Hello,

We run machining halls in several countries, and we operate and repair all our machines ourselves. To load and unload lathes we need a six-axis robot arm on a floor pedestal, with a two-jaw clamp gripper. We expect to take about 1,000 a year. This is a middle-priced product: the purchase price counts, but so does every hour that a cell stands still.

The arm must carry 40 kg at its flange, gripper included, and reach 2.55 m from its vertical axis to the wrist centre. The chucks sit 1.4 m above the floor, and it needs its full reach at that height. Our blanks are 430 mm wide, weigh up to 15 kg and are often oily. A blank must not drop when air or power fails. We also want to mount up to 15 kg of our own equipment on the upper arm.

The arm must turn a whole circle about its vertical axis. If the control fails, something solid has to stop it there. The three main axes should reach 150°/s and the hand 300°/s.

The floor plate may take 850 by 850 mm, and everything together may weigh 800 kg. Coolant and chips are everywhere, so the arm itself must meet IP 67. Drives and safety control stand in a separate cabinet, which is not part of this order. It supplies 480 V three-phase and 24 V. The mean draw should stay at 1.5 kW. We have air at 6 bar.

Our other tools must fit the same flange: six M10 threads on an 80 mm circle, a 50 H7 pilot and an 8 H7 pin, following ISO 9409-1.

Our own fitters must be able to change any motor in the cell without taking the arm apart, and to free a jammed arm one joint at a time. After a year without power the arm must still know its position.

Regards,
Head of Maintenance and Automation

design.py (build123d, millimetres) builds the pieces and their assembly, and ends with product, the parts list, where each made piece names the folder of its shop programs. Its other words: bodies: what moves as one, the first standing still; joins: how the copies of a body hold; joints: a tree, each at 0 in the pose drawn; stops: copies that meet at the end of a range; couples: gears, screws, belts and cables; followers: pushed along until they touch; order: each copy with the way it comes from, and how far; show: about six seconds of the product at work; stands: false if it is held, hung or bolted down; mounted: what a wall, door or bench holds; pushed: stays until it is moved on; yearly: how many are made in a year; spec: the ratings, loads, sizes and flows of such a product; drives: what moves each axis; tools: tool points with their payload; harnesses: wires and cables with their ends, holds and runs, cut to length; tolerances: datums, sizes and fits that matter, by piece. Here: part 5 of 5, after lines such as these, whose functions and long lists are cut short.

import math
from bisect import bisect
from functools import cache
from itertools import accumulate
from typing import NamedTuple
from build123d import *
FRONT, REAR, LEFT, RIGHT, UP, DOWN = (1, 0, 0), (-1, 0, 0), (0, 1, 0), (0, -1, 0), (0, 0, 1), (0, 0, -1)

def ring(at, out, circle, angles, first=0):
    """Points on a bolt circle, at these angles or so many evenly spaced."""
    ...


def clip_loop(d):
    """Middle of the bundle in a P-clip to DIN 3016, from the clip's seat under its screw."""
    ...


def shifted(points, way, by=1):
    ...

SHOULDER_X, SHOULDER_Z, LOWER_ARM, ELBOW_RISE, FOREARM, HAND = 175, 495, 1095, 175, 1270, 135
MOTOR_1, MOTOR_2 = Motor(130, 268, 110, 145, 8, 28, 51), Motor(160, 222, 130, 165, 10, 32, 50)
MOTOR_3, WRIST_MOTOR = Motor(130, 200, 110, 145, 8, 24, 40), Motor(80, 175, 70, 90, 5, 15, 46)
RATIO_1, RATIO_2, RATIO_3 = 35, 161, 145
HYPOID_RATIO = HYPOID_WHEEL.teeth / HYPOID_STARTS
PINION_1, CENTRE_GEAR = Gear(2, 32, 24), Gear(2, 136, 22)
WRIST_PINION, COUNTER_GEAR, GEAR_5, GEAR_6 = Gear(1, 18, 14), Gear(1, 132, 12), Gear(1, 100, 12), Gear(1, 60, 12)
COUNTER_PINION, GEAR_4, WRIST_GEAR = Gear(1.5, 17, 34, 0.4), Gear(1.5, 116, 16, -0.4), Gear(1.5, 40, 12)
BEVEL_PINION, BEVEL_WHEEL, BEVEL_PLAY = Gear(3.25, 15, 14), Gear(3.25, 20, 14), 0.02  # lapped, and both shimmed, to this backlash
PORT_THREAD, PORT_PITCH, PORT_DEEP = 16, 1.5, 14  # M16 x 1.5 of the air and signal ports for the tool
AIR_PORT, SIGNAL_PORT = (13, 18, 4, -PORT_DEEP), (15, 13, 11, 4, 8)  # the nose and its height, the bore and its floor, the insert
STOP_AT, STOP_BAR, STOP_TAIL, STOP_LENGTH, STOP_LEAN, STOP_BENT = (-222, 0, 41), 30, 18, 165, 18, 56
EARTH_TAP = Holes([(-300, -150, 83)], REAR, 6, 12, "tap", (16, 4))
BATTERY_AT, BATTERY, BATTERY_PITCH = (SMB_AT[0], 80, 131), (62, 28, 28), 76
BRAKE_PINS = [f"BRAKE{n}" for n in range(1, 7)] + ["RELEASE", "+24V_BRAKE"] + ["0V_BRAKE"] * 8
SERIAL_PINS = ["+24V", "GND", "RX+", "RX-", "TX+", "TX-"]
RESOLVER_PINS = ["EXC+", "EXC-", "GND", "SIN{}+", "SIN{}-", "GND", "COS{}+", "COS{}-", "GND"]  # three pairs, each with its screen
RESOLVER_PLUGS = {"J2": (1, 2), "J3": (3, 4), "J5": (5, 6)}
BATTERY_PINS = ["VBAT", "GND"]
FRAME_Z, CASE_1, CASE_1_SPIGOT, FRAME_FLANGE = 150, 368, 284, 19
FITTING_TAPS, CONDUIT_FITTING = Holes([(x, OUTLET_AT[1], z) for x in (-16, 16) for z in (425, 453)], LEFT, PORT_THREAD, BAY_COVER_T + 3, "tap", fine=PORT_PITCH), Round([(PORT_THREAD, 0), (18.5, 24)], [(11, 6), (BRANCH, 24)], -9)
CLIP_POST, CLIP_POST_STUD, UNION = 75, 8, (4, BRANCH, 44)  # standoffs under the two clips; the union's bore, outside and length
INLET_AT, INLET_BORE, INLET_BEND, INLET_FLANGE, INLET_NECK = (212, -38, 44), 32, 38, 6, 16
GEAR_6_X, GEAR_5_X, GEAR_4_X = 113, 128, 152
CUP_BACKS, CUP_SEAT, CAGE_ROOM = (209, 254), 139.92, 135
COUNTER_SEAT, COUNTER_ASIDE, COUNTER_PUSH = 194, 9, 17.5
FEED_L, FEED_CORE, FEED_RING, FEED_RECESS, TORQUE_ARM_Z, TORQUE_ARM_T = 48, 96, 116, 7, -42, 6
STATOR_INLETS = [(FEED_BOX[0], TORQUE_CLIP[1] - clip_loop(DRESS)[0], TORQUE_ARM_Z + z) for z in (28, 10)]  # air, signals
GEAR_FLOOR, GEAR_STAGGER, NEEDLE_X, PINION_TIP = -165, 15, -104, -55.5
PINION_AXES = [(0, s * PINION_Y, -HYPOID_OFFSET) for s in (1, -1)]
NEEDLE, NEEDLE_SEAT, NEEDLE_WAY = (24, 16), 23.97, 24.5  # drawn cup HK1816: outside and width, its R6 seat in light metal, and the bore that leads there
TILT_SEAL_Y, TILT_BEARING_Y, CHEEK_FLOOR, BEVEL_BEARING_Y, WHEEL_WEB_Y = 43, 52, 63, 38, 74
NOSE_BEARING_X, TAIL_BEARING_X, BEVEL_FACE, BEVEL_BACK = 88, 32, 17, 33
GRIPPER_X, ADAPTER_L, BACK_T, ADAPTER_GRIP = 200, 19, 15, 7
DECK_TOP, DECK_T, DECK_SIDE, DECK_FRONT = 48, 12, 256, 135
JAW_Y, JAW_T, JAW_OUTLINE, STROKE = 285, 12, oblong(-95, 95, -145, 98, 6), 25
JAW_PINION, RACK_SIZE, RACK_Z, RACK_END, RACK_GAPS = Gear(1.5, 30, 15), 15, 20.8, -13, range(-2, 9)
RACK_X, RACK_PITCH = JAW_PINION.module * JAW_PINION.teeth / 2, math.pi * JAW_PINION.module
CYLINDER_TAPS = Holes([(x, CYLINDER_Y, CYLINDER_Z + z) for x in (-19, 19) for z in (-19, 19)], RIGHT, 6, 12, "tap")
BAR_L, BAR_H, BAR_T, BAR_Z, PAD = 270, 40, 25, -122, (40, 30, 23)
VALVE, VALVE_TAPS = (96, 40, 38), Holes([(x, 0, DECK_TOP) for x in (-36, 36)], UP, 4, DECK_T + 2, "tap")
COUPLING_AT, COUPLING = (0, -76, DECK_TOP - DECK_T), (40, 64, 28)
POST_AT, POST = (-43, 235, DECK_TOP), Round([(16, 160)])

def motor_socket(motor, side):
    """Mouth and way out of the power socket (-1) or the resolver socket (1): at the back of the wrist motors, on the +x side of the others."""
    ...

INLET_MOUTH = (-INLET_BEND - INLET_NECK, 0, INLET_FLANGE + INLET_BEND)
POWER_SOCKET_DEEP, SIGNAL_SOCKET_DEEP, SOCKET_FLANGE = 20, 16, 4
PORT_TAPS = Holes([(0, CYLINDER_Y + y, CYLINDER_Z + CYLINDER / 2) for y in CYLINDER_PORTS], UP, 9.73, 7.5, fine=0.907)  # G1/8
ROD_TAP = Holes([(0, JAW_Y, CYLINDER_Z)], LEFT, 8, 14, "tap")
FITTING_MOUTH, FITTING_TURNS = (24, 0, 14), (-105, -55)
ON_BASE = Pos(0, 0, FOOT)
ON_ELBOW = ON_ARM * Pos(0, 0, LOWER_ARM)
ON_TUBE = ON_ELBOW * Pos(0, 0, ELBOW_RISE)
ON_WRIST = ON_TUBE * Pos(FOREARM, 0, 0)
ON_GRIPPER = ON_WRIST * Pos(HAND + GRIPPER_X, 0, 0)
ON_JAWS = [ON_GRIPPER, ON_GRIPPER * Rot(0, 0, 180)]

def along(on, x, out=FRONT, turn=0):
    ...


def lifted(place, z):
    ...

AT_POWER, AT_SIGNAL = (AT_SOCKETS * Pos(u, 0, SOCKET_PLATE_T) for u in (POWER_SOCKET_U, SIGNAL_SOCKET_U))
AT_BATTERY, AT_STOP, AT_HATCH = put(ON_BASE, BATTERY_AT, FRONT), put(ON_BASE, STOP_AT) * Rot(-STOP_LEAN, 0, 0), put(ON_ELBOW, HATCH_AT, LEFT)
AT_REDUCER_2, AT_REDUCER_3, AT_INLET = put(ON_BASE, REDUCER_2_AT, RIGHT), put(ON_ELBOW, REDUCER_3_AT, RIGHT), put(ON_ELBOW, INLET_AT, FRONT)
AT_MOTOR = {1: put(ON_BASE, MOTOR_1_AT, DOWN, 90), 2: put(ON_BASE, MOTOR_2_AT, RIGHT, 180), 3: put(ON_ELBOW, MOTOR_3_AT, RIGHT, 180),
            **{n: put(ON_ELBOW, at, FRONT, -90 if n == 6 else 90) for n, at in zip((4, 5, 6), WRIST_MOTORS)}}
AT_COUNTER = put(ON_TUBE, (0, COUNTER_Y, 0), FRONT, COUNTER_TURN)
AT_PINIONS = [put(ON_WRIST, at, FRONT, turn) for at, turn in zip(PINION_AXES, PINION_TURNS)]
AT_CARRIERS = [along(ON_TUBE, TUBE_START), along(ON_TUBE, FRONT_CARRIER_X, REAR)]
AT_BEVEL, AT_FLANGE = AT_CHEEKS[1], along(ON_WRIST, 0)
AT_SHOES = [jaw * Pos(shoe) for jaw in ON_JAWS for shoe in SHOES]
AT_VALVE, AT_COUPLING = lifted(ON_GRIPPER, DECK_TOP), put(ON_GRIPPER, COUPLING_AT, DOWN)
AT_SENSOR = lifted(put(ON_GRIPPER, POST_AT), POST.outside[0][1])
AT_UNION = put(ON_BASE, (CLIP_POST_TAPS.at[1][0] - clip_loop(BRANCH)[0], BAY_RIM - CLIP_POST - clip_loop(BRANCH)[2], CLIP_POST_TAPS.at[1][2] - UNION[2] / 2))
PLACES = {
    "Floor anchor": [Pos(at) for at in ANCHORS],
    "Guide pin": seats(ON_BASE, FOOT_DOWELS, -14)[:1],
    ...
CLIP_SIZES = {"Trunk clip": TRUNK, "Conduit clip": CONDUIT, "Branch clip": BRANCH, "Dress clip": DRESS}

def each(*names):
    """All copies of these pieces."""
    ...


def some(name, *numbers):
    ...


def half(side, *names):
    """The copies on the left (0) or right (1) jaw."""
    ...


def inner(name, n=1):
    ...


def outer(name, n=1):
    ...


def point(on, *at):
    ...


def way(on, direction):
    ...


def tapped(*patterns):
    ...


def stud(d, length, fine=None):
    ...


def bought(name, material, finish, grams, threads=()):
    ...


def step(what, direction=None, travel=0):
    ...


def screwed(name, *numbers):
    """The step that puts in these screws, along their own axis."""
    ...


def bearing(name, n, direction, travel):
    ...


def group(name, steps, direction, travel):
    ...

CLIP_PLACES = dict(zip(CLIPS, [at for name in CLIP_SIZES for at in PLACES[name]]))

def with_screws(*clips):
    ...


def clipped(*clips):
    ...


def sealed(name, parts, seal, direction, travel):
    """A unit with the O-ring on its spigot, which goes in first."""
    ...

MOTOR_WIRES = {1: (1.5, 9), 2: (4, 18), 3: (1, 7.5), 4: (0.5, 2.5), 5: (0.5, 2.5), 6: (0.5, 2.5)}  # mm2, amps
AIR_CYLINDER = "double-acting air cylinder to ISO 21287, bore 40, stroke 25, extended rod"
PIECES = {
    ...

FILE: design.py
    "Cylinder": bought(AIR_CYLINDER, "aluminium", "dark grey paint", 391, tapped(CYLINDER_TAPS, PORT_TAPS)), "Cylinder rod": bought(AIR_CYLINDER, "stainless steel", "stainless steel", 100, tapped(ROD_TAP)),
    "Air fitting": bought("one-way flow control elbow G1/8, 6 mm tube, swivelling, 10 bar", "brass", "#1f6fc0 plastic", 22, stud(PORT_TAPS.d, 6, PORT_TAPS.fine)),
    "Jaw pad": bought("rubber buffer 40 x 30 M8, one stud", "rubber NBR", "black rubber", 65, stud(8, PAD[2])),
    "Valve": bought("pneumatic solenoid valve 5/3, 24 V DC 2 W, two coils, on a block with two pilot-operated check valves and twin push-in outlets", "aluminium", "dark grey paint", 320),  # the jaws hold when air or current fails
    "Supply coupling": bought("tool supply coupling, M12 distributor", "aluminium", "#3b5fc0 paint", 130),
    "Part sensor": bought("photoelectric sensor 24 V with background suppression, range 400 mm", "ABS", "dark grey plastic", 20),
}

# Each bearing: the body and the piece round its outer ring, then the body and the piece in its inner ring
BEARING_SEATS = {
    "Tube": [("elbow", "Elbow housing-1", "forearm", "Forearm tube-1")] * 2,
    "Counter": [("elbow", housing, "countershaft", "Countershaft-1") for housing in ("Motor plate-1", "Elbow housing-1")],
    "Outer shaft": [("forearm", carrier, "outer shaft", "Outer drive shaft-1") for carrier in each("Bearing carrier")],
    "Inner shaft": [("outer shaft", gear, "inner shaft", "Inner drive shaft-1") for gear in ("Axis 5 wheel-1", "Shaft gear-1")],
    "Pinion": [("forearm", "Wrist fork-1", f"pinion {n}", f"Hypoid pinion {n}-1") for n in (5, 6)],
    "Tilt": [("forearm", "Wrist fork-1", "tilt", trunnion) for trunnion in each("Trunnion")],
    "Bevel": [("tilt", "Trunnion-2", "bevel", "Bevel pinion-1")],
    **dict.fromkeys(("Nose", "Tail"), [("tilt", "Tilt housing-1", "hand", "Tool flange-1")]),
}
RINGS = [(ring_of(name, n), *seat[k:k + 2]) for name, rows in BEARING_SEATS.items() for n, seat in enumerate(rows, 1) for ring_of, k in ((outer, 0), (inner, 2))]
WRIST_PINS, PLATE_PINS, DECK_PINS = ([f"{name} dowel-{n}", f"{name} diamond pin-{n}"] for name, n in (("Wrist", 1), ("Plate", 1), ("Plate", 2)))
BODIES = {
    "base": each("Base"),
    "stop pin": each("Stop pin"),
    "frame": each("Frame", "Reducer 1 case", "Reducer 1 seal", "Guide seal", "Frame screw", "Motor 1", "Motor 1 seal", "Motor 1 screw", "Bracket screw, thread lock", "Reducer 2 case", "Reducer 2 seal", "Case 2 screw", "Motor 2", "Motor 2 seal", "Motor 2 screw",
                  "Bay cover", "Bay seal", "Bay cover screw", "Conduit fitting", "Clip post", "Air union")
    + ["Damper-1", "Damper cap-1", "Damper screw-1", "Harness bracket-1", "Conduit elbow-2", "Inlet seal-2", *some("Inlet screw", 5, 6, 7, 8), *some("Oil plug", 1, 2, 3, 4), *with_screws("Trunk clip-2", "Branch clip-2", *some("Conduit clip", 1, 2))],
    "centre wheel": each("Reducer 1 input", "Centre wheel", "Centre wheel screw"),
    "rotor 1": each("Rotor 1"),
    "lower arm": each("Lower arm", "Reducer 2 carrier", "Carrier 2 screw", "Hub cover", "Hub cover screw", "Core plug", "Reducer 3 carrier", "Carrier 3 screw", "Arm seal", "Drain seal", "Drain plug") + ["Oil plug-8", *with_screws(*some("Conduit clip", 3, 4, 5, 6))],
    "rotor 2": each("Rotor 2", "Reducer 2 input"),
    "elbow": each("Elbow housing", "Elbow cover", "Elbow gasket", "Elbow cover screw", "Reducer 3 case", "Reducer 3 seal", "Case 3 screw", "Motor 3", "Motor 3 screw", "Motor plate", "Motor plate screw", "Wrist motor", "Wrist motor seal",
                  "Wrist motor screw", "Bearing spacer", "Clamp ring", "Clamp ring screw", "Tube seal", "Motor plate seal", "Clamp ring seal", "Motor hatch", "Hatch seal", "Hatch screw")
    + [*PLATE_PINS, "Motor 3 seal-1", "Air port-2", "Signal port-2", "Damper-2", "Damper cap-2", "Damper screw-2", *some("Oil plug", 5, 6),
       "Conduit elbow-1", "Inlet seal-1", *some("Inlet screw", 1, 2, 3, 4), *with_screws("Branch clip-1", "Dress clip-1")],
    "rotor 3": each("Rotor 3", "Reducer 3 input"),
    "forearm": each("Forearm tube", "Axis 4 wheel", "Axis 4 ring", "Split wheel screw", "Split wheel spring", "Tube shim", "Tube screw", "Bearing retainer", "Retainer screw", "Bearing carrier", "Shaft seal", "Wrist seal", "Wrist fork", "Wrist screw", "Needle bearing", "Tilt seal", "Wrist cover", "Cover seal", "Left cover screw", "Right cover screw")
    + ["Oil plug-7", *WRIST_PINS, *with_screws("Dress clip-2")],
    "countershaft": each("Countershaft", "Counter wheel", "Large key"),
    **{f"rotor {n + 3}": [f"Wrist rotor-{n}"] for n in (1, 2, 3)},
    "outer shaft": each("Outer drive shaft", "Axis 5 wheel", "Shaft gear", "Inner shaft seal"),
    "inner shaft": each("Inner drive shaft", "Axis 6 wheel", "Inner spacer") + ["Wrist gear-3", *some("Small key", 3, 4)],
    "pinion 5": ["Hypoid pinion 5-1", "Pinion shim-1", "Gear spacer-1", "Wrist gear-1", "Small key-1", "Gear washer-1", "Gear screw-1"],
    "pinion 6": ["Hypoid pinion 6-1", "Pinion shim-2", "Wrist gear-2", "Small key-2", "Gear washer-2", "Gear screw-2"],
    "tilt": each("Tilt housing", "Trunnion", "Trunnion screw", "Tilt shim", "Wheel shim", "Hypoid wheel 5", "Tilt wheel screw", "Tilt dowel", "Sealing cap", "Nose seal", "Torque arm", "Torque arm screw", "Feed-through stator") + with_screws("Dress clip-3"),
    "bevel": ["Bevel pinion-1", "Hypoid wheel 6-1", *each("Bevel shim"), "End washer-1", "End screw, thread lock-1"],
    "hand": each("Tool flange", "Bevel wheel", "Bevel spacer", "Flange shim", "Feed-through rotor", "Tool adapter", "Tool screw", "Back plate", "Back plate screw", "Gripper deck", "Deck screw", "Rail", "Rail screw", "Cylinder mount", "Mount screw", "Cylinder", "Cylinder screw",
                 "Air fitting", "Valve", "Valve screw", "Supply coupling", "Coupling screw", "Sensor post", "Post screw", "Part sensor", "Sensor screw", "Gusset", "Gusset screw", "Deck rib", "Rib screw", "Rack guide", "Rack guide screw", "Pinion axle", "Preload spacer")
    + ["End washer-2", "End screw, thread lock-2", "Wrist dowel-2", *some("Wrist diamond pin", 2, 3), *DECK_PINS],
    "jaw pinion": each("Jaw pinion"),
    **{jaw: half(side, "Jaw", "Jaw shoe", "Carriage", "Shoe screw", "Jaw screw", "Jaw bar", "Jaw pad", "Cylinder rod", "Jaw rack", "Jaw top screw") + [f"{jaw.capitalize()} top-1"] for side, jaw in enumerate(("left jaw", "right jaw"))},
}
PRESSED = {
    "Top plate-1": each("Guide pin", "Foot diamond pin"), "Base-1": ["Guide tube-1", "Stop pivot-1"], "Button panel-1": each("Button boot"), "Frame-1": ["Guide seal-1", "Damper-1"], "Lower arm-1": each("Core plug"),
    "Rotor 2-1": ["Reducer 2 input-1"], "Rotor 3-1": ["Reducer 3 input-1"],  # the keyed shaft slides into the input gear, which stays in its reducer
    "Elbow housing-1": PLATE_PINS + ["Damper-2"], "Clamp ring-1": ["Tube seal-1"], "Countershaft-1": ["Counter wheel-1"],
    "Axis 5 wheel-1": ["Inner shaft seal-1"], "Shaft gear-1": ["Inner shaft seal-2"], "Bearing carrier-1": ["Shaft seal-1"], "Bearing carrier-2": ["Shaft seal-2"],
    "Outer drive shaft-1": ["Axis 5 wheel-1", "Shaft gear-1"], "Inner drive shaft-1": ["Axis 6 wheel-1", "Wrist gear-3"],
    "Hypoid pinion 5-1": ["Wrist gear-1"], "Hypoid pinion 6-1": ["Wrist gear-2"],
    "Wrist fork-1": each("Needle bearing", "Tilt seal") + WRIST_PINS, "Tilt housing-1": ["Sealing cap-1", "Nose seal-1", "Tilt dowel-1"], "Tool flange-1": ["Wrist diamond pin-2"],
    "Feed-through rotor-1": ["Wrist diamond pin-3"], "Tool adapter-1": ["Wrist dowel-2"], "Gripper deck-1": [*DECK_PINS, "Pinion axle-1"],
}
WELDS = [("Floor plate", "Column shell"), ("Floor plate", "Column front"), ("Column shell", "Column front"), ("Top plate", "Column shell"), ("Top plate", "Column front")]  # MAG fillets


def hinge(name, on, moves, place, axis, limits=None):
    return {"name": name, "type": "hinge", "on": on, "moves": moves, "at": point(place), "axis": list(axis), **({"range": list(limits)} if limits else {})}


def slide(name, on, place, axis, limits):
    return {**hinge(name, on, name, place, axis, limits), "type": "slide"}


def couple(follows, drive, ratio, follower, driver, unit=False):
    return {"follows": follows, "drive": drive, "ratio": ratio, "between": [follower, driver], **({"unit": True} if unit else {})}


def drive(joint, by, rated, peak, speed, **more):
    return {"joint": joint, "by": by, "rated": rated, "peak": peak, "speed": speed, "brake": True, **more}


JOINTS = [
    hinge("axis 1", "base", "frame", lifted(ON_BASE, FRAME_Z), UP, (-180, 180)),
    hinge("axis 2", "frame", "lower arm", AT_REDUCER_2, LEFT, (-90, 150)),
    hinge("axis 3", "lower arm", "elbow", AT_REDUCER_3, LEFT, (-180, 75)),
    hinge("axis 4", "elbow", "forearm", along(ON_TUBE, CUP_BACKS[1]), FRONT, (-400, 400)),
    hinge("axis 5", "forearm", "tilt", ON_WRIST, LEFT, (-125, 120)),
    hinge("axis 6", "tilt", "hand", lifted(AT_FLANGE, NOSE_BEARING_X), FRONT, (-400, 400)),
    slide("left jaw", "hand", AT_SHOES[0], RIGHT, (0, STROKE)), slide("right jaw", "hand", AT_SHOES[2], LEFT, (0, STROKE)),  # the cylinders' end caps stop them
    hinge("stop pin", "base", "stop pin", AT_STOP, FRONT, (0, 2 * STOP_LEAN)),
    *[hinge(name, on, name, place, axis) for name, on, place, axis in [
        ("centre wheel", "frame", lifted(ON_BASE, FRAME_Z), UP), ("rotor 1", "frame", AT_MOTOR[1], UP), ("rotor 2", "frame", AT_MOTOR[2], LEFT), ("rotor 3", "elbow", AT_MOTOR[3], LEFT),
        *[(f"rotor {n}", "elbow", AT_MOTOR[n], FRONT) for n in (4, 5, 6)], ("countershaft", "elbow", lifted(AT_COUNTER, GEAR_4_X), FRONT),
        ("outer shaft", "forearm", AT_CARRIERS[0], FRONT), ("inner shaft", "forearm", AT_CARRIERS[0], FRONT),  # the inner one runs in the outer one's gears
        ("pinion 5", "forearm", lifted(AT_PINIONS[0], GEAR_FLOOR), FRONT), ("pinion 6", "forearm", lifted(AT_PINIONS[1], GEAR_FLOOR), FRONT), ("bevel", "tilt", lifted(AT_BEVEL, BEVEL_BEARING_Y), LEFT),
        ("jaw pinion", "hand", lifted(ON_GRIPPER, RACK_Z), UP)]],
]
COUPLES = [
    couple("centre wheel", "axis 1", -RATIO_1, "Reducer 1 input-1", "Reducer 1 carrier-1", True),
    couple("rotor 1", "centre wheel", -CENTRE_GEAR.teeth / PINION_1.teeth, "Rotor 1-1", "Centre wheel-1"),
    couple("rotor 2", "axis 2", RATIO_2, "Reducer 2 input-1", "Reducer 2 carrier-1", True),
    couple("rotor 3", "axis 3", -RATIO_3, "Reducer 3 input-1", "Reducer 3 carrier-1", True),
    couple("countershaft", "axis 4", -GEAR_4.teeth / COUNTER_PINION.teeth, "Countershaft-1", "Axis 4 wheel-1"),
    couple("rotor 4", "countershaft", -COUNTER_GEAR.teeth / WRIST_PINION.teeth, "Wrist rotor-1", "Counter wheel-1"),
    couple("pinion 5", "axis 5", HYPOID_RATIO, "Hypoid pinion 5-1", "Hypoid wheel 5-1"),
    couple("outer shaft", "pinion 5", -1, "Shaft gear-1", "Wrist gear-1"),
    couple("rotor 5", "outer shaft", -GEAR_5.teeth / WRIST_PINION.teeth, "Wrist rotor-2", "Axis 5 wheel-1"),
    couple("bevel", "axis 6", -BEVEL_WHEEL.teeth / BEVEL_PINION.teeth, "Bevel pinion-1", "Bevel wheel-1"),
    couple("pinion 6", "bevel", -HYPOID_RATIO, "Hypoid pinion 6-1", "Hypoid wheel 6-1"),
    couple("inner shaft", "pinion 6", -1, "Wrist gear-3", "Wrist gear-2"),
    couple("rotor 6", "inner shaft", -GEAR_6.teeth / WRIST_PINION.teeth, "Wrist rotor-3", "Axis 6 wheel-1"),
    couple("jaw pinion", "left jaw", math.degrees(1 / RACK_X), "Jaw pinion-1", "Jaw rack-1"),
    couple("right jaw", "jaw pinion", math.radians(RACK_X), "Jaw rack-2", "Jaw pinion-1"),
]


def damped(n):
    return [step(f"Damper-{n}", RIGHT, 70), step(f"Damper cap-{n}", RIGHT, 20), screwed("Damper screw", n)]


def pinion_steps(n):
    at, spacer = AT_PINIONS[n - 1], [step("Gear spacer-1", REAR, 50)] * (n == 1)
    return [*group(f"pinion {n + 4}", [step(f"Hypoid pinion {n + 4}-1"), step(f"Pinion shim-{n}", REAR, 60), bearing("Pinion", n, REAR, 60), *spacer, step(f"Small key-{n}", way(at, FRONT), 15)], REAR, 160),
            step(f"Bearing retainer-{n}", REAR, 50), screwed("Retainer screw", *range(4 * n - 3, 4 * n + 1)), step(f"Wrist gear-{n}", REAR, 50), step(f"Gear washer-{n}", REAR, 30), screwed("Gear screw", n)]


def carrier_steps(n, out):
    return group(f"carrier {n}", [step(f"Bearing carrier-{n}"), step(f"Shaft seal-{n}", out, 30), bearing("Outer shaft", n, out, 20)], out, 70)


def outer_gear_steps(n, gear, out, travel):
    return group(gear.lower(), [step(f"{gear}-1"), step(f"Inner shaft seal-{n}", out, 20), bearing("Inner shaft", n, out, 20)], out, travel)


def trunnion_steps(n, inward):
    """The trunnion lies on its collar under the bench press, and takes its shim and its bearing there."""
    return [step(f"Trunnion-{n}"), step(f"Tilt shim-{n}", inward, 40), bearing("Tilt", n, inward, 40)]


def jaw_steps(side, out):
    n, screw_numbers = side + 1, lambda name: [int(copy.rpartition("-")[2]) for copy in half(side, name)]
    cylinder = [step([f"Cylinder-{n}", f"Cylinder rod-{n}"]), step(f"Cylinder mount-{n}", [-v for v in out], 30), screwed("Cylinder screw", *screw_numbers("Cylinder screw")), step(half(side, "Air fitting"), UP, 30)]
    return [step(half(side, "Carriage"), out, 100), *group(f"cylinder {n}", cylinder, UP, 60), screwed("Mount screw", *screw_numbers("Mount screw")),
            step(half(side, "Jaw shoe"), UP, 40), screwed("Shoe screw", *screw_numbers("Shoe screw")),
            *group(f"jaw {n}", [step(f"Jaw bar-{n}"), step(half(side, "Jaw pad"), [-v for v in out], 30), step(f"Jaw-{n}", out, 20), screwed("Jaw screw", *screw_numbers("Jaw screw")[-2:])], out, 80),
            screwed("Jaw screw", *screw_numbers("Jaw screw")[:-2]), step(("Left jaw top-1", "Right jaw top-1")[side], out, 80), screwed("Jaw top screw", *screw_numbers("Jaw top screw"))]


BASE_STEPS = [
    step("Base-1"), step("Guide tube-1", UP, 120), step("Deck seal-1", UP, 230),
    *group("reducer 1", [step(each("Reducer 1 case", "Reducer 1 carrier", "Reducer 1 input")), step("Reducer 1 seal-1", UP, 110), step("Centre wheel-1", UP, 30), screwed("Centre wheel screw")], UP, 240),
    screwed("Carrier 1 screw"), step("Stop pin-1", way(AT_STOP, UP), 100), step("Stop pivot-1", REAR, 150), step("Oil plug-9", LEFT, 30), screwed("Earth screw"),
    step("Bottom seal-1", DOWN, 20), step("Bottom plate-1", DOWN, 20), screwed("Bottom plate screw"),
]
SHAFT_STEPS = [
    step("Outer drive shaft-1"), *carrier_steps(2, FRONT), *outer_gear_steps(2, "Shaft gear", FRONT, 40),
    step("Inner drive shaft-1", REAR, 990), step("Inner spacer-2", FRONT, 30), step("Small key-3", LEFT, 15), step("Wrist gear-3", FRONT, 30),
]
UPPER_ARM_STEPS = [
    step("Elbow housing-1"), bearing("Tube", 1, FRONT, 110), step("Bearing spacer-1", FRONT, 90), bearing("Tube", 2, FRONT, 40),
    *sealed("clamp ring", "Clamp ring-1", "Clamp ring seal-1", FRONT, 30), screwed("Clamp ring screw"), step("Tube seal-1", FRONT, 30),
    *group("tube", [step("Forearm tube-1"), *carrier_steps(1, REAR)], FRONT, 150),
    {"group": "split wheel", "steps": [step("Axis 4 wheel-1"), step(each("Split wheel spring"), REAR, 20), step("Axis 4 ring-1", REAR, 20), step(each("Split wheel screw"), REAR, 40)]},
    *[{"put": [copy], "path": [[-16.5, 0, 0], [0, 55, 0], [-300, 0, 0]]} for copy in ("Tube shim-1", "@split wheel")], screwed("Tube screw"),
    *group("drive shafts", SHAFT_STEPS, FRONT, 990), *outer_gear_steps(1, "Axis 5 wheel", REAR, 300),
    step("Inner spacer-1", REAR, 260), {"put": ["Small key-4"], "path": [[0, 10, 0], [-260, 0, 0]]}, step("Axis 6 wheel-1", REAR, 260),
    {"group": "countershaft", "steps": [step("Countershaft-1"), step("Large key-1", way(AT_COUNTER, FRONT), 15), step("Counter wheel-1", REAR, 50), bearing("Counter", 1, REAR, 20), bearing("Counter", 2, FRONT, 20)]},
    {"put": ["@countershaft"], "path": [[-COUNTER_PUSH, 0, 0], [0, COUNTER_ASIDE, 0], [-330, 0, 0]]},
    step(PLATE_PINS, REAR, 250), *group("motor plate", [step("Motor plate-1"), step("Motor plate seal-1", FRONT, 20)], REAR, 270), screwed("Motor plate screw"),
    step(each("Wrist motor seal"), REAR, 230), *[step([f"Wrist motor-{n}", f"Wrist rotor-{n}"], REAR, 270) for n in (1, 2, 3)], screwed("Wrist motor screw"),
    *sealed("reducer 3", each("Reducer 3 case", "Reducer 3 carrier", "Reducer 3 input"), "Reducer 3 seal-1", RIGHT, 170), screwed("Case 3 screw"),
    *sealed("motor 3", each("Motor 3", "Rotor 3"), "Motor 3 seal-1", LEFT, 290), screwed("Motor 3 screw"),
    step("Oil plug-5", UP, 40), step("Oil plug-6", LEFT, 30),
]
TILT_STEPS = [
    step("Tilt housing-1"), bearing("Tail", 1, REAR, 110), bearing("Nose", 1, FRONT, 40), step("Nose seal-1", FRONT, 20),
    *group("flange", [step("Tool flange-1"), step("Preload spacer-1", REAR, 100)], FRONT, 160),
    step("Flange shim-1", REAR, 100), step("Bevel spacer-1", REAR, 100), step("Bevel wheel-1", REAR, 50), step("End washer-2", REAR, 40), screwed("End screw, thread lock", 2), step("Sealing cap-1", REAR, 20),
]
WRIST_STEPS = [
    step("Wrist fork-1"), step(each("Needle bearing"), REAR, 120), *pinion_steps(1), *pinion_steps(2),
    step("Tilt seal-1", LEFT, 60), step("Tilt seal-2", RIGHT, 60), *group("tilt", TILT_STEPS, FRONT, 170),
    *group("trunnion", trunnion_steps(1, RIGHT), LEFT, 70), step("Wheel shim-1", LEFT, 40), step("Hypoid wheel 5-1", LEFT, 40), step("Tilt dowel-1", LEFT, 60), screwed("Tilt wheel screw"),  # both trunnions seat on flange sealant
    *group("bevel", [*trunnion_steps(2, LEFT), bearing("Bevel", 1, LEFT, 30), step("Bevel shim-1", LEFT, 20), step("Bevel pinion-1", LEFT, 50)], RIGHT, 90), screwed("Trunnion screw"),
    step("Bevel shim-2", RIGHT, 40), step("Hypoid wheel 6-1", RIGHT, 50), step("End washer-1", RIGHT, 30), screwed("End screw, thread lock", 1),
    *sealed("left cover", "Wrist cover-1", "Cover seal-1", LEFT, 30), screwed("Left cover screw"), *sealed("right cover", "Wrist cover-2", "Cover seal-2", RIGHT, 30), screwed("Right cover screw"),
    step(WRIST_PINS, REAR, 20), step("Oil plug-7", UP, 30),
]
PANEL_STEPS = [step("Button panel-1"), step(each("Button boot"), UP, 15), step(each("Standoff"), DOWN, 15), step("Brake release board-1", DOWN, 20), screwed("Brake board screw")]
BOX_STEPS = [
    step("Connector box-1"), step("Measurement board-1", FRONT, 60), step("Backup battery-1", FRONT, 60), screwed("Board screw"), step("Connector plate seal-1", REAR, 40), step("Connector plate-1", REAR, 40), screwed("Connector plate screw"),
    step(["Air port-1", "Signal port-1"], REAR, 40), step(each("Power socket", "Signal socket"), REAR, 50), screwed("Power socket screw"), screwed("Signal socket screw"),
]
BAY_STEPS = [
    step("Bay cover-1"), step(each("Conduit fitting"), LEFT, 30), step("Inlet seal-2", LEFT, 20), step("Conduit elbow-2", LEFT, 20), screwed("Inlet screw", 5, 6, 7, 8),
    step("Bay seal-1", RIGHT, 20), step(each("Clip post"), RIGHT, 30), *clipped("Branch clip-2"), step("Air union-1", DOWN, 50), *clipped("Trunk clip-2"),
]
GRIPPER_STEPS = [
    step("Gripper deck-1"), step(DECK_PINS, REAR, 20), step(each("Gusset"), DOWN, 20), screwed("Gusset screw"), step("Back plate-1", REAR, 20), screwed("Deck screw"),
    step("Pinion axle-1", DOWN, 20), step("Jaw pinion-1", DOWN, 40), step(each("Jaw rack"), DOWN, 30), step("Rack guide-1", DOWN, 40), screwed("Rack guide screw"),
    step(each("Rail"), UP, 30), screwed("Rail screw"), step("Sensor post-1", UP, 30), screwed("Post screw"), step("Part sensor-1", UP, 20), screwed("Sensor screw"),
    *jaw_steps(0, LEFT), *jaw_steps(1, RIGHT), step("Valve-1", UP, 50), screwed("Valve screw"), step("Supply coupling-1", DOWN, 40), screwed("Coupling screw"), step("Deck rib-1", FRONT, 20), screwed("Rib screw"),
]
ORDER = [
    step("Floor plate-1"), step("Column shell-1", UP, 50), step("Column front-1", FRONT, 220), step("Top plate-1", UP, 50), step(each("Floor anchor"), UP, 50), step(each("Guide pin", "Foot diamond pin"), UP, 30),
    *group("base", BASE_STEPS, UP, 60), screwed("Foot screw"),
    *group("frame", [step("Frame-1"), step("Guide seal-1", DOWN, 150), step(some("Oil plug", 1, 2), UP, 50), step(some("Oil plug", 3, 4), LEFT, 30)], UP, 160), screwed("Frame screw"),
    step("Motor 1 seal-1", UP, 20), step(each("Motor 1", "Rotor 1"), UP, 80), screwed("Motor 1 screw"),
    *sealed("reducer 2", each("Reducer 2 case", "Reducer 2 carrier", "Reducer 2 input"), "Reducer 2 seal-1", RIGHT, 160), screwed("Case 2 screw"),
    *sealed("motor 2", each("Motor 2", "Rotor 2"), "Motor 2 seal-1", LEFT, 70), screwed("Motor 2 screw"), *damped(1),
    *group("lower arm", [step("Lower arm-1"), step(each("Core plug"), LEFT, 30), step(each("Arm seal", "Drain seal"), LEFT, 20), step(["Oil plug-8", "Drain plug-1"], RIGHT, 80)], RIGHT, 100), screwed("Carrier 2 screw"), step("Hub cover-1", RIGHT, 20), screwed("Hub cover screw"),
    *group("upper arm", UPPER_ARM_STEPS, LEFT, 60), screwed("Carrier 3 screw"), *damped(2),
    step("Wrist seal-1", FRONT, 40), *group("wrist", WRIST_STEPS, FRONT, 60), screwed("Wrist screw"),
    step("Box gasket-1", REAR, 80), step("Panel seal-1", UP, 20), *group("button panel", PANEL_STEPS, UP, 50), step("Button guard-1", UP, 20), screwed("Panel screw"),
    # The harness is built on the bay cover, with both conduit elbows cast on. Its two tails go down axis 1 and into the elbow; the clips then close round it.
    *group("bay cover", BAY_STEPS, LEFT, 130), screwed("Bay cover screw"), step("Inlet seal-1", FRONT, 90), step("Conduit elbow-1", FRONT, 90), screwed("Inlet screw", 1, 2, 3, 4),
    *group("bracket", [step("Harness bracket-1"), *clipped("Conduit clip-1")], LEFT, 60), screwed("Bracket screw, thread lock"),
    *clipped(*each("Conduit clip")[1:], "Branch clip-1"), step(["Air port-2", "Signal port-2"], FRONT, 40),
    {"group": "clip angle", "steps": [step("Clip angle-1"), *clipped("Trunk clip-1")]}, {"put": ["@clip angle"], "path": [[-40, 0, 0], [0, 0, 12], [-100, 0, 0]]}, screwed("Angle screw"),
    *group("connector box", BOX_STEPS, REAR, 80), screwed("Box screw"),
    step("Elbow gasket-1", REAR, 40), step("Elbow cover-1", REAR, 70), screwed("Elbow cover screw"), *sealed("hatch", "Motor hatch-1", "Hatch seal-1", LEFT, 30), screwed("Hatch screw"),
    step("Wrist diamond pin-2", FRONT, 20), step(each("Feed-through rotor", "Feed-through stator"), FRONT, 30), step("Wrist diamond pin-3", FRONT, 20), step("Tool adapter-1", FRONT, 30), screwed("Tool screw"), step("Wrist dowel-2", FRONT, 20),
    *group("gripper", GRIPPER_STEPS, FRONT, 60),
    *[{"put": some("Back plate screw", *numbers), "path": [[-28, 0, 0], [0, 0, rise]]} for numbers, rise in (((1, 2, 3, 4), 160), ((5, 6), -110))],
    step("Torque arm-1", DOWN, 70), screwed("Torque arm screw"), *clipped(*each("Dress clip")),
]


def end(copy, by, on, at, out, row=None, pins=()):
    return {"on": copy, "by": by, "at": point(on, *at), "out": way(on, out), **({"row": way(on, row)} if row else {}), **({"pins": {str(n): point(on, *p) for n, p in enumerate(pins, 1)}} if pins else {})}


def held(clip):
    loop = clip_loop(CLIP_SIZES[clip.rpartition("-")[0]])
    return {"by": clip, "at": point(CLIP_PLACES[clip], *loop), "along": way(CLIP_PLACES[clip], LEFT)}


def breakout(on, at, heading):
    return {"at": point(on, *at), "along": list(heading)}


def led(on, *points):
    return [point(on, *p) for p in points]


def run(*via, cover=None):
    return {"via": list(via), **({"cover": cover} if cover else {})}


# Supply rails. All come from the controller's cabinet, which is left out with its fuses, drives, contactors and stop buttons;
# a stop there cuts the drives and the brake rail, so that all six brakes fall in.
#   Motors 1 to 6: one drive each, 3 x 480 V at most, 9, 18, 7.5 and 3 x 2.5 A; power socket, arm harness, power plug pins 1 to 4. At full speed their back-EMF is 430 V at most.
#   Brakes: 24 V, 3.9 A; power socket, brake release board (diodes, or one button and MOSFET each), power plug pins 5 and 6.
#   Resolvers: 24 V, 0.3 A and RS-422; signal socket, measurement board, three screened pairs each, resolver plug.
#   Turn counters: 3.6 V, 0.4 mA from the backup battery.
#   Gripper: 24 V, 0.2 A and air at 6 bar; ports on the base, arm harness, ports on the elbow's front, dress pack, rotary feed-through; valve coils, part sensor.
MOTOR_COPIES = dict(enumerate(each("Motor 1", "Motor 2", "Motor 3", "Wrist motor"), 1))
MOTOR_PLUGS = {"m": (-1, "M23 6", "Mini-Fit 2x3"), "r": (1, "M17 9", "Micro-Fit 2x5")}  # power and resolver: side, plug in the open, plug under the elbow's cover
PHASES = {"U": "brown", "V": "black", "W": "grey", "PE": "green-yellow"}
TOOL_WIRES = {"+24V_TOOL": "brown", "OPEN": "white", "0V_TOOL": "blue", "PART": "black", "SHUT": "grey"}
POWER_PINS = [(7.5 * (k // 3 - 4.5), 9 * (k % 3 - 1), -POWER_SOCKET_DEEP) for k in range(29)]
HOSE, FLEX_CONDUIT = {"kind": "PU hose 6x4 blue", "d": 6}, "conduit 19"  # one length of corrugated PUR conduit, from the frame to the elbow
ARM_HARNESS = {
    "name": "Arm", "after": "Conduit elbow-1",
    "ends": {
        "power": end("Power socket-1", "ferrule", AT_POWER, (0, 0, -POWER_SOCKET_DEEP), DOWN, pins=POWER_PINS),
        "earth": end("Earth screw-1", "ring M6", ON_BASE, EARTH_TAP.at[0], LEFT, REAR),
        "brakes": {"board": "Brake release board-1", "ref": "J1"},
        **{ref: {"board": "Measurement board-1", "ref": ref, "keyed": "label, axes {} and {}".format(*axes)} for ref, axes in RESOLVER_PLUGS.items()},
        **{f"{letter}{n}": {**end(MOTOR_COPIES[n], plugs[n > 2], AT_MOTOR[n], *motor_socket(motor, side), LEFT), "keyed": f"label, axis {n}", "fitted_in_place": n < 3}
           for n, motor in enumerate((MOTOR_1, MOTOR_2, MOTOR_3, *[WRIST_MOTOR] * 3), 1) for letter, (side, *plugs) in MOTOR_PLUGS.items()},
        **{f"air{n}": end(f"Air port-{n}", "fitting", at, (0, 0, -PORT_DEEP), DOWN) for n, at in enumerate(PLACES["Air port"], 1)},
        **{name: {**end("Air union-1", "fitting", AT_UNION, (0, 0, z), out), "after": "Air union-1"} for name, z, out in (("union in", 0, DOWN), ("union out", UNION[2], UP))},
        **{f"tool{n}": end(f"Signal port-{n}", "solder", at, (0, 0, -PORT_DEEP), DOWN, pins=ring((0, 0, -PORT_DEEP), UP, 6, len(TOOL_WIRES))) for n, at in enumerate(PLACES["Signal port"], 1)},
    },
    "holds": {
        "bay": held("Trunk clip-2"), **{f"c{n}": held(clip) for n, clip in enumerate(["Trunk clip-1", *each("Conduit clip"), "Branch clip-1"], 1)},
        **{name: {"by": copy, "at": point(at, *shifted([INLET_MOUTH], FRONT, INLET_NECK / 2)[0]), "along": way(at, FRONT)} for name, copy, at in zip(("inlet", "outlet"), each("Conduit elbow"), PLACES["Conduit elbow"])},
        **{f"f{n}": {"by": f"Conduit fitting-{n}", "at": point(at, 0, 0, 15), "along": list(LEFT)} for n, at in enumerate(PLACES["Conduit fitting"], 1)},
        "base": breakout(ON_BASE, (-278, -68, 39), (-1, 0.4, 0.1)), "frame": breakout(ON_BASE, (0, 0, 422), UP),
        "tool": breakout(ON_ELBOW, (150, -22, 30), (-1, 0.6, -0.6)), "elbow": breakout(ON_ELBOW, (-112, 66, 62), (-1, 0, 1)),
    },
    "runs": [
        # The tails lie in loops, so that the connector box can be set down 200 mm behind the base, to wire it and to change board or battery
        run("power", 380, *led(ON_BASE, (-312, 78, 82), (-288, 130, 92), (-282, 148, 55), (-288, 108, 28), (-300, 10, 28)), "base", cover="ties"),
        run("air1", 330, *led(ON_BASE, (-320, 0, 88), (-278, 28, 98), (-268, 75, 72), (-272, 50, 42), (-292, -20, 42)), "base"),
        run("tool1", 310, *led(ON_BASE, (-320, 0, 62), (-286, 28, 80), (-276, 70, 64), (-282, 45, 46), (-298, -20, 46)), "base", cover="ties"),
        *[run(ref, 310, *led(ON_BASE, (-328, -125, z), (x, -85, 128), (x, -20, 120), (x, -8, 75)), "base", cover="ties") for ref, x, z in zip(RESOLVER_PLUGS, (-306, -294, -282), (90, 102, 114))],
        run("earth", 110, *led(ON_BASE, (-305, -95, 70)), "base"), run("brakes", 190, *led(ON_BASE, (-288, 45, 88), (-305, -25, 55)), "base"),
        run("base", 40, "c1", cover="braid"),
        run("c1", 625, *led(ON_BASE, (-170, -66, 27), (-110, -40, 22), (-55, -15, 23), (-12, 0, 45), (-4, 0, 120)), "bay", 17, "frame"),  # loose and greased through axis 1, so that each wire twists by itself
        run("c1", 550, *led(ON_BASE, (-170, -82, 27), (-100, -58, 18), (-35, -22, 20), (14, 0, 50), (20, 3, 120)), "union in"), run("union out", 55, "bay"),
        *[run("frame", 127, *led(ON_BASE, (0.6 * x, 35, (z + 460) / 2)), f"f{n}") for n, (x, _, z) in enumerate(FITTING_TAPS.at, 1)],
        run("frame", 248, *led(ON_BASE, (0, 25, 442), (-2, 48, 420), (-3, 58, 384), (-2, 92, 369), (-11, 131, 368)), "outlet", cover="ties"),

        *[run(f"f{n}", length, *led(ON_BASE, *points), plug, cover="grey conduit 10") for n, (plug, length, *points) in enumerate((
            ("m1", 270, (-45, 185, 445), (-130, 190, 505)), ("r1", 230, (-40, 175, 470), (-115, 175, 515)), ("m2", 232, (0, 200, 440), (-14, 260, 468)), ("r2", 210, (5, 200, 472), (0, 262, 505))), 1)],
        run("outlet", 110, *led(ON_BASE, (-100, 140, 350)), "c2", cover=FLEX_CONDUIT),
        run("c2", 495, *led(ON_BASE, (-125, 128, 235), (-155, 80, 207), (-172, 0, 205), (-150, -87, 205), (-87, -151, 205)), "c3", cover=FLEX_CONDUIT),
        run("c3", 560, *led(ON_BASE, (130, -210, 245), (225, -225, 360)), "c4", cover=FLEX_CONDUIT),
        run("c4", 380, "c5", 231, "c6", 221, "c7", cover=FLEX_CONDUIT),
        run("c7", 590, *led(ON_ELBOW, (100, -270, -90), (190, -300, 20), (250, -200, 44)), "inlet", cover=FLEX_CONDUIT),
        run("inlet", 145, *led(ON_ELBOW, (245, -49, 44), (200, -38, 44)), "tool", 380, *led(ON_ELBOW, (95, 35, -45), (30, 62, -90), (-50, 64, -78)), "c8", 77, "elbow", cover="braid"),
        run("tool", 210, *led(ON_ELBOW, (125, 40, 20), (145, 92, 32)), "air2"), run("tool", 250, *led(ON_ELBOW, (120, 50, 15), (150, 130, 32)), "tool2", cover="ties"),
        *[run("elbow", length, *led(ON_ELBOW, *points), plug, cover="ties") for plug, length, *points in (
            ("m3", 195, (-150, 105, 75), (-140, 145, 30)), ("r3", 220, (-150, 105, 70), (-145, 145, 10)), ("m4", 155, (-152, 100, 108)), ("r4", 140, (-152, 95, 108)),
            ("m5", 150, (-148, 35, 112)), ("r5", 165, (-148, 25, 112)), ("m6", 215, (-152, 50, 130), (-148, 5, 185)), ("r6", 210, (-152, 55, 130), (-150, 25, 185)))],
    ],
    "wires": [
        *[[f"{phase}{n}" if k < 4 else phase, f"power.{4 * n - 4 + k}", f"m{n}.{k}", f"{size} mm2 PTFE flex 600 V {colour}", amps * (k < 4)] for n, (size, amps) in MOTOR_WIRES.items() for k, (phase, colour) in enumerate(PHASES.items(), 1)],
        *[[BRAKE_PINS[pin - 1], f"brakes.{pin}", f"m{n}.{k}", f"0.25 mm2 PTFE flex 600 V {colour}", 1 if n < 4 else 0.5] for n in MOTOR_WIRES for pin, k, colour in ((n, 5, "red"), (n + 8, 6, "blue"))],
        *[[BRAKE_PINS[pin - 1], f"power.{k}", f"brakes.{pin}", f"0.75 mm2 PTFE flex 600 V {colour}", amps] for k, (pin, colour, amps) in enumerate(((7, "orange", 3.9), (8, "red", 1), (15, "blue", 2), (16, "blue", 2)), 25)],
        ["PE", "power.29", "earth.1", "4 mm2 flex green-yellow"],
        *[[net, f"tool1.{k}", f"tool2.{k}", f"0.25 mm2 PTFE flex 600 V {colour}", 0.2] for k, (net, colour) in enumerate(TOOL_WIRES.items(), 1)],
    ],
    "cables": [
        *[{"kind": "2x0.14 screened robot cable", "d": 2.8, "from": ref, "to": f"r{n}",
           "cores": [[RESOLVER_PINS[k].format(n), str(len(RESOLVER_PINS) * place + k + 1), str(k + 1), colour, 0.02] for k, colour in enumerate((*colours, "screen"), 3 * pair)]}
          for ref, axes in RESOLVER_PLUGS.items() for place, n in enumerate(axes) for pair, colours in enumerate((("white", "brown"), ("green", "yellow"), ("grey", "pink")))],
        {**HOSE, "from": "air1", "to": "union in"}, {**HOSE, "from": "union out", "to": "air2"},
    ],
}
SERIAL_HARNESS = {
    "name": "Serial link", "after": "Signal socket screw-1",
    "ends": {"socket": end("Signal socket-1", "solder", AT_SIGNAL, (0, 0, -SIGNAL_SOCKET_DEEP), DOWN, pins=ring((0, 0, -SIGNAL_SOCKET_DEEP), UP, 9, 6)), "board": {"board": "Measurement board-1", "ref": "J1"}},
    "runs": [run("socket", 110, *led(ON_BASE, (-340, -58, 55)), "board", cover="twisted")],
    "wires": [[net, f"socket.{k}", f"board.{k}", f"AWG24 {colour}", 0.3 if k < 3 else 0.03] for k, (net, colour) in enumerate(zip(SERIAL_PINS, ("red", "black", "white", "brown", "green", "yellow")), 1)],
}
BATTERY_LEAD = {
    "name": "Battery lead", "after": "Signal socket screw-1",
    "ends": {"pack": end("Backup battery-1", "lead", AT_BATTERY, (-BATTERY[0] / 2, 0, 20), REAR, LEFT), "board": {"board": "Measurement board-1", "ref": "J4"}},
    "runs": [run("pack", 160, *led(ON_BASE, (-355, -60, 126)), "board", cover="twisted")],
    "wires": [[net, f"pack.{k}", f"board.{k}", f"AWG24 {colour}", 0.01] for k, (net, colour) in enumerate(zip(BATTERY_PINS, ("red", "black")), 1)],
}
HOSE_WAYS = [(-14, 110, [(-15, 62, 95)]), (14, 180, [(22, 65, 86), (32, 120, 113)])]  # valve port's x, length, way
JAW_HOSES = [{
    "name": f"Jaw hose {n}",
    "ends": {"valve": end("Valve-1", "fitting", jaw, (x, VALVE[1] / 2, DECK_TOP + 24), LEFT), "cylinder": end(f"Air fitting-{n}", "fitting", PLACES["Air fitting"][n - 1], FITTING_MOUTH, FRONT)},
    "runs": [run("valve", length, *led(jaw, *points), "cylinder")], "cables": [{**HOSE, "from": "valve", "to": "cylinder"}],
} for n, (jaw, (x, length, points)) in enumerate([(jaw, hose) for jaw in ON_JAWS for hose in HOSE_WAYS], 1)]
TOOL_CABLE = {"kind": "5x0.14 robot cable", "d": 4.2, "cores": [[net, str(k), str(k), colour, 0.2] for k, (net, colour) in enumerate(TOOL_WIRES.items(), 1)]}
DRESS_PACK = {  # along the left of the forearm; its slack winds round the tube as axis 4 turns
    "name": "Dress pack", "after": "Torque arm screw-1",
    "ends": {"air": end("Air port-2", "fitting", PLACES["Air port"][1], (0, 0, AIR_PORT[1]), UP), "signals": end("Signal port-2", "M12 5", PLACES["Signal port"][1], (0, 0, SIGNAL_PORT[1]), UP),
             **{name: end("Feed-through stator-1", by, ON_WRIST, at, REAR) for name, by, at in zip(("air in", "signals in"), ("fitting", "M12 5"), STATOR_INLETS)}},
    "holds": {f"d{n}": held(clip) for n, clip in enumerate(each("Dress clip"), 1)},
    "runs": [run("air", 200, *led(ON_ELBOW, (256, 106, 66), (240, 110, 160)), "d1"), run("signals", 225, *led(ON_ELBOW, (282, 138, 66), (244, 120, 160)), "d1"),
             run("d1", 965, *led(ON_TUBE, (480, 125, -90), (685, 150, -200), (890, 125, -90)), "d2", 278, *led(ON_WRIST, (-40, 108, 14)), "d3", cover="grey sleeve"),
             run("d3", 82, "air in"), run("d3", 37.5, "signals in")],
    "cables": [{**HOSE, "from": "air", "to": "air in"}, {**TOOL_CABLE, "from": "signals", "to": "signals in"}],
}
ROTOR_OUTLETS = [(FEED_L - FEED_RECESS - GRIPPER_X, y, 0) for y in (8, -8)]  # air, signals
SUPPLY_HOSE = {
    "name": "Supply hose",
    "ends": {"rotor": end("Feed-through rotor-1", "fitting", ON_GRIPPER, ROTOR_OUTLETS[0], FRONT), "valve": end("Valve-1", "fitting", AT_VALVE, (-VALVE[0] / 2, 8, 28), REAR)},
    "runs": [run("rotor", 162, *led(ON_GRIPPER, (-112, 8, 8), (-102, 8, 42), (-92, 8, 70)), "valve")], "cables": [{**HOSE, "from": "rotor", "to": "valve"}],
}
SUPPLY_LEAD = {
    "name": "Supply lead",
    "ends": {"rotor": end("Feed-through rotor-1", "lead", ON_GRIPPER, ROTOR_OUTLETS[1], FRONT, UP), "coupling": end("Supply coupling-1", "M12 5", ON_GRIPPER, (-COUPLING[0] / 2, COUPLING_AT[1] + 18, 17), REAR)},
    "runs": [run("rotor", 135, *led(ON_GRIPPER, (-112, -14, -8), (-95, -50, 4)), "coupling")], "cables": [{**TOOL_CABLE, "from": "rotor", "to": "coupling"}],
}
GRIPPER_HARNESS = {
    "name": "Gripper",
    "ends": {"coupling": end("Supply coupling-1", "lead", ON_GRIPPER, (-COUPLING[0] / 2, COUPLING_AT[1] - 14, 14), REAR, LEFT), "valve": end("Valve-1", "M8 3", AT_VALVE, (VALVE[0] / 2, -8, 28), FRONT),
             "sensor": end("Part sensor-1", "M8 3", AT_SENSOR, (0, -14, 0), DOWN)},
    "holds": {"deck": breakout(ON_GRIPPER, (-39, -66, 66), (0.4, 0, 1)), "post": {"tie": "Sensor post-1", "at": point(ON_GRIPPER, POST_AT[0], POST_AT[1] - 10.5, 140), "along": list(UP)}},
    "runs": [run("coupling", 85, *led(ON_GRIPPER, (-44, -80, 20), (-43, -68, 42)), "deck", cover="sleeve"), run("deck", 200, *led(ON_GRIPPER, (20, -60, 90), (100, -35, 80)), "valve", cover="sleeve"),
             run("deck", 333, *led(ON_GRIPPER, (-28, -20, 100), (-31, 80, 108), (-30, 190, 114)), "post", 40, "sensor", cover="sleeve")],
    "wires": [[net, f"coupling.{k}", f"{unit}.{(k - 1) % 3 + 1}", f"0.25 mm2 flex {colour}", 0.1]
              for k, (unit, net, colour) in enumerate((("valve", "OPEN", "white"), ("valve", "0V_TOOL", "blue"), ("valve", "SHUT", "grey"), ("sensor", "+24V_TOOL", "brown"), ("sensor", "0V_TOOL", "blue"), ("sensor", "PART", "black")), 1)],
}

product = {
    "name": "Six-axis industrial robot arm, 40 kg at 2.55 m, on a pedestal, with a two-jaw gripper",
    "yearly": 1000,
    "pieces": PIECES,
    "bodies": {body: members + [copy for copy, owner, _ in RINGS if owner == body] for body, members in BODIES.items()},
    "joins": [[f"{a}-1", f"{b}-1", "weld"] for a, b in WELDS] + [[copy, host, "press"] for host, guests in PRESSED.items() for copy in guests] + [[copy, host, "press"] for copy, _, host in RINGS]
    + [[copy, "Forearm tube-1", "glue"] for copy in each("Bearing carrier")] + [["Air union-1", "Branch clip-2", "clamp"]],
    "joints": JOINTS,
    "couples": COUPLES,
    "stops": [{"joint": "stop pin", "at": at, "between": ["Stop pin-1", "Base-1"]} for at in (0, 2 * STOP_LEAN)],
    "followers": [{"joint": "stop pin", "between": ["Stop pin-1", "Frame-1"], "pushed": True}],
    "drives": [
        drive("axis 1", each("Motor 1", "Rotor 1"), 1700, 4000, 175),
        drive("axis 2", each("Motor 2", "Rotor 2"), 3700, 8000, 175),
        drive("axis 3", each("Motor 3", "Rotor 3"), 1470, 3000, 175),
        drive("axis 4", ["Wrist motor-1", "Wrist rotor-1"], 150, 350, 250),
        drive("axis 5", ["Wrist motor-2", "Wrist rotor-2"], 150, 350, 250, **{"with": "axis 4"}),
        drive("axis 6", ["Wrist motor-3", "Wrist rotor-3"], 70, 160, 360, **{"with": "axis 5"}),  # and with axis 4
        drive("left jaw", ["Cylinder-1", "Cylinder rod-1"], 680, 680, 100, brake=False),  # the right jaw's cylinder hangs on the same valve
    ],
    "tools": [{"on": "Tool flange-1", "at": point(ON_WRIST, HAND, 0, 0), "payload_kg": 40}],  # the 22 kg of gripper and feed-through are part of the 40
    "harnesses": [ARM_HARNESS, SERIAL_HARNESS, BATTERY_LEAD, DRESS_PACK, SUPPLY_HOSE, SUPPLY_LEAD, *JAW_HOSES, GRIPPER_HARNESS],
    "order": ORDER,  # then the five gear cases are filled with oil, and the axes calibrated
    "tolerances": {"Wrist fork": {"features": [{"at": list(at), "d": NEEDLE_SEAT, "size": [-0.007, 0.006]} for at in shifted(PINION_AXES, FRONT, NEEDLE_X + NEEDLE[1] / 2)]}},
    "mounted": each("Floor plate", "Floor anchor"),
    "stands": False,
    "show": [
        {"move": {"axis 1": -70, "axis 2": 35, "axis 3": 25, "axis 5": -60}, "seconds": 1.3},
        {"move": {"left jaw": STROKE}, "seconds": 0.4},
        {"move": {"axis 1": -15, "axis 2": -15, "axis 3": 5, "axis 4": 90, "axis 5": 45, "axis 6": -90}, "seconds": 1.3},
        {"move": {"axis 1": 45, "axis 2": 45, "axis 3": -5, "axis 4": 180, "axis 5": 40, "axis 6": -180}, "seconds": 1.4},
        {"move": {"left jaw": 0}, "seconds": 0.4},
        {"move": {f"axis {n}": 0 for n in range(1, 7)}, "seconds": 1.4},
    ],
    "spec": {"grams": 465000 + 220000 + 20000, "volts": 480, "watts": 1500, "ip": 67},
}
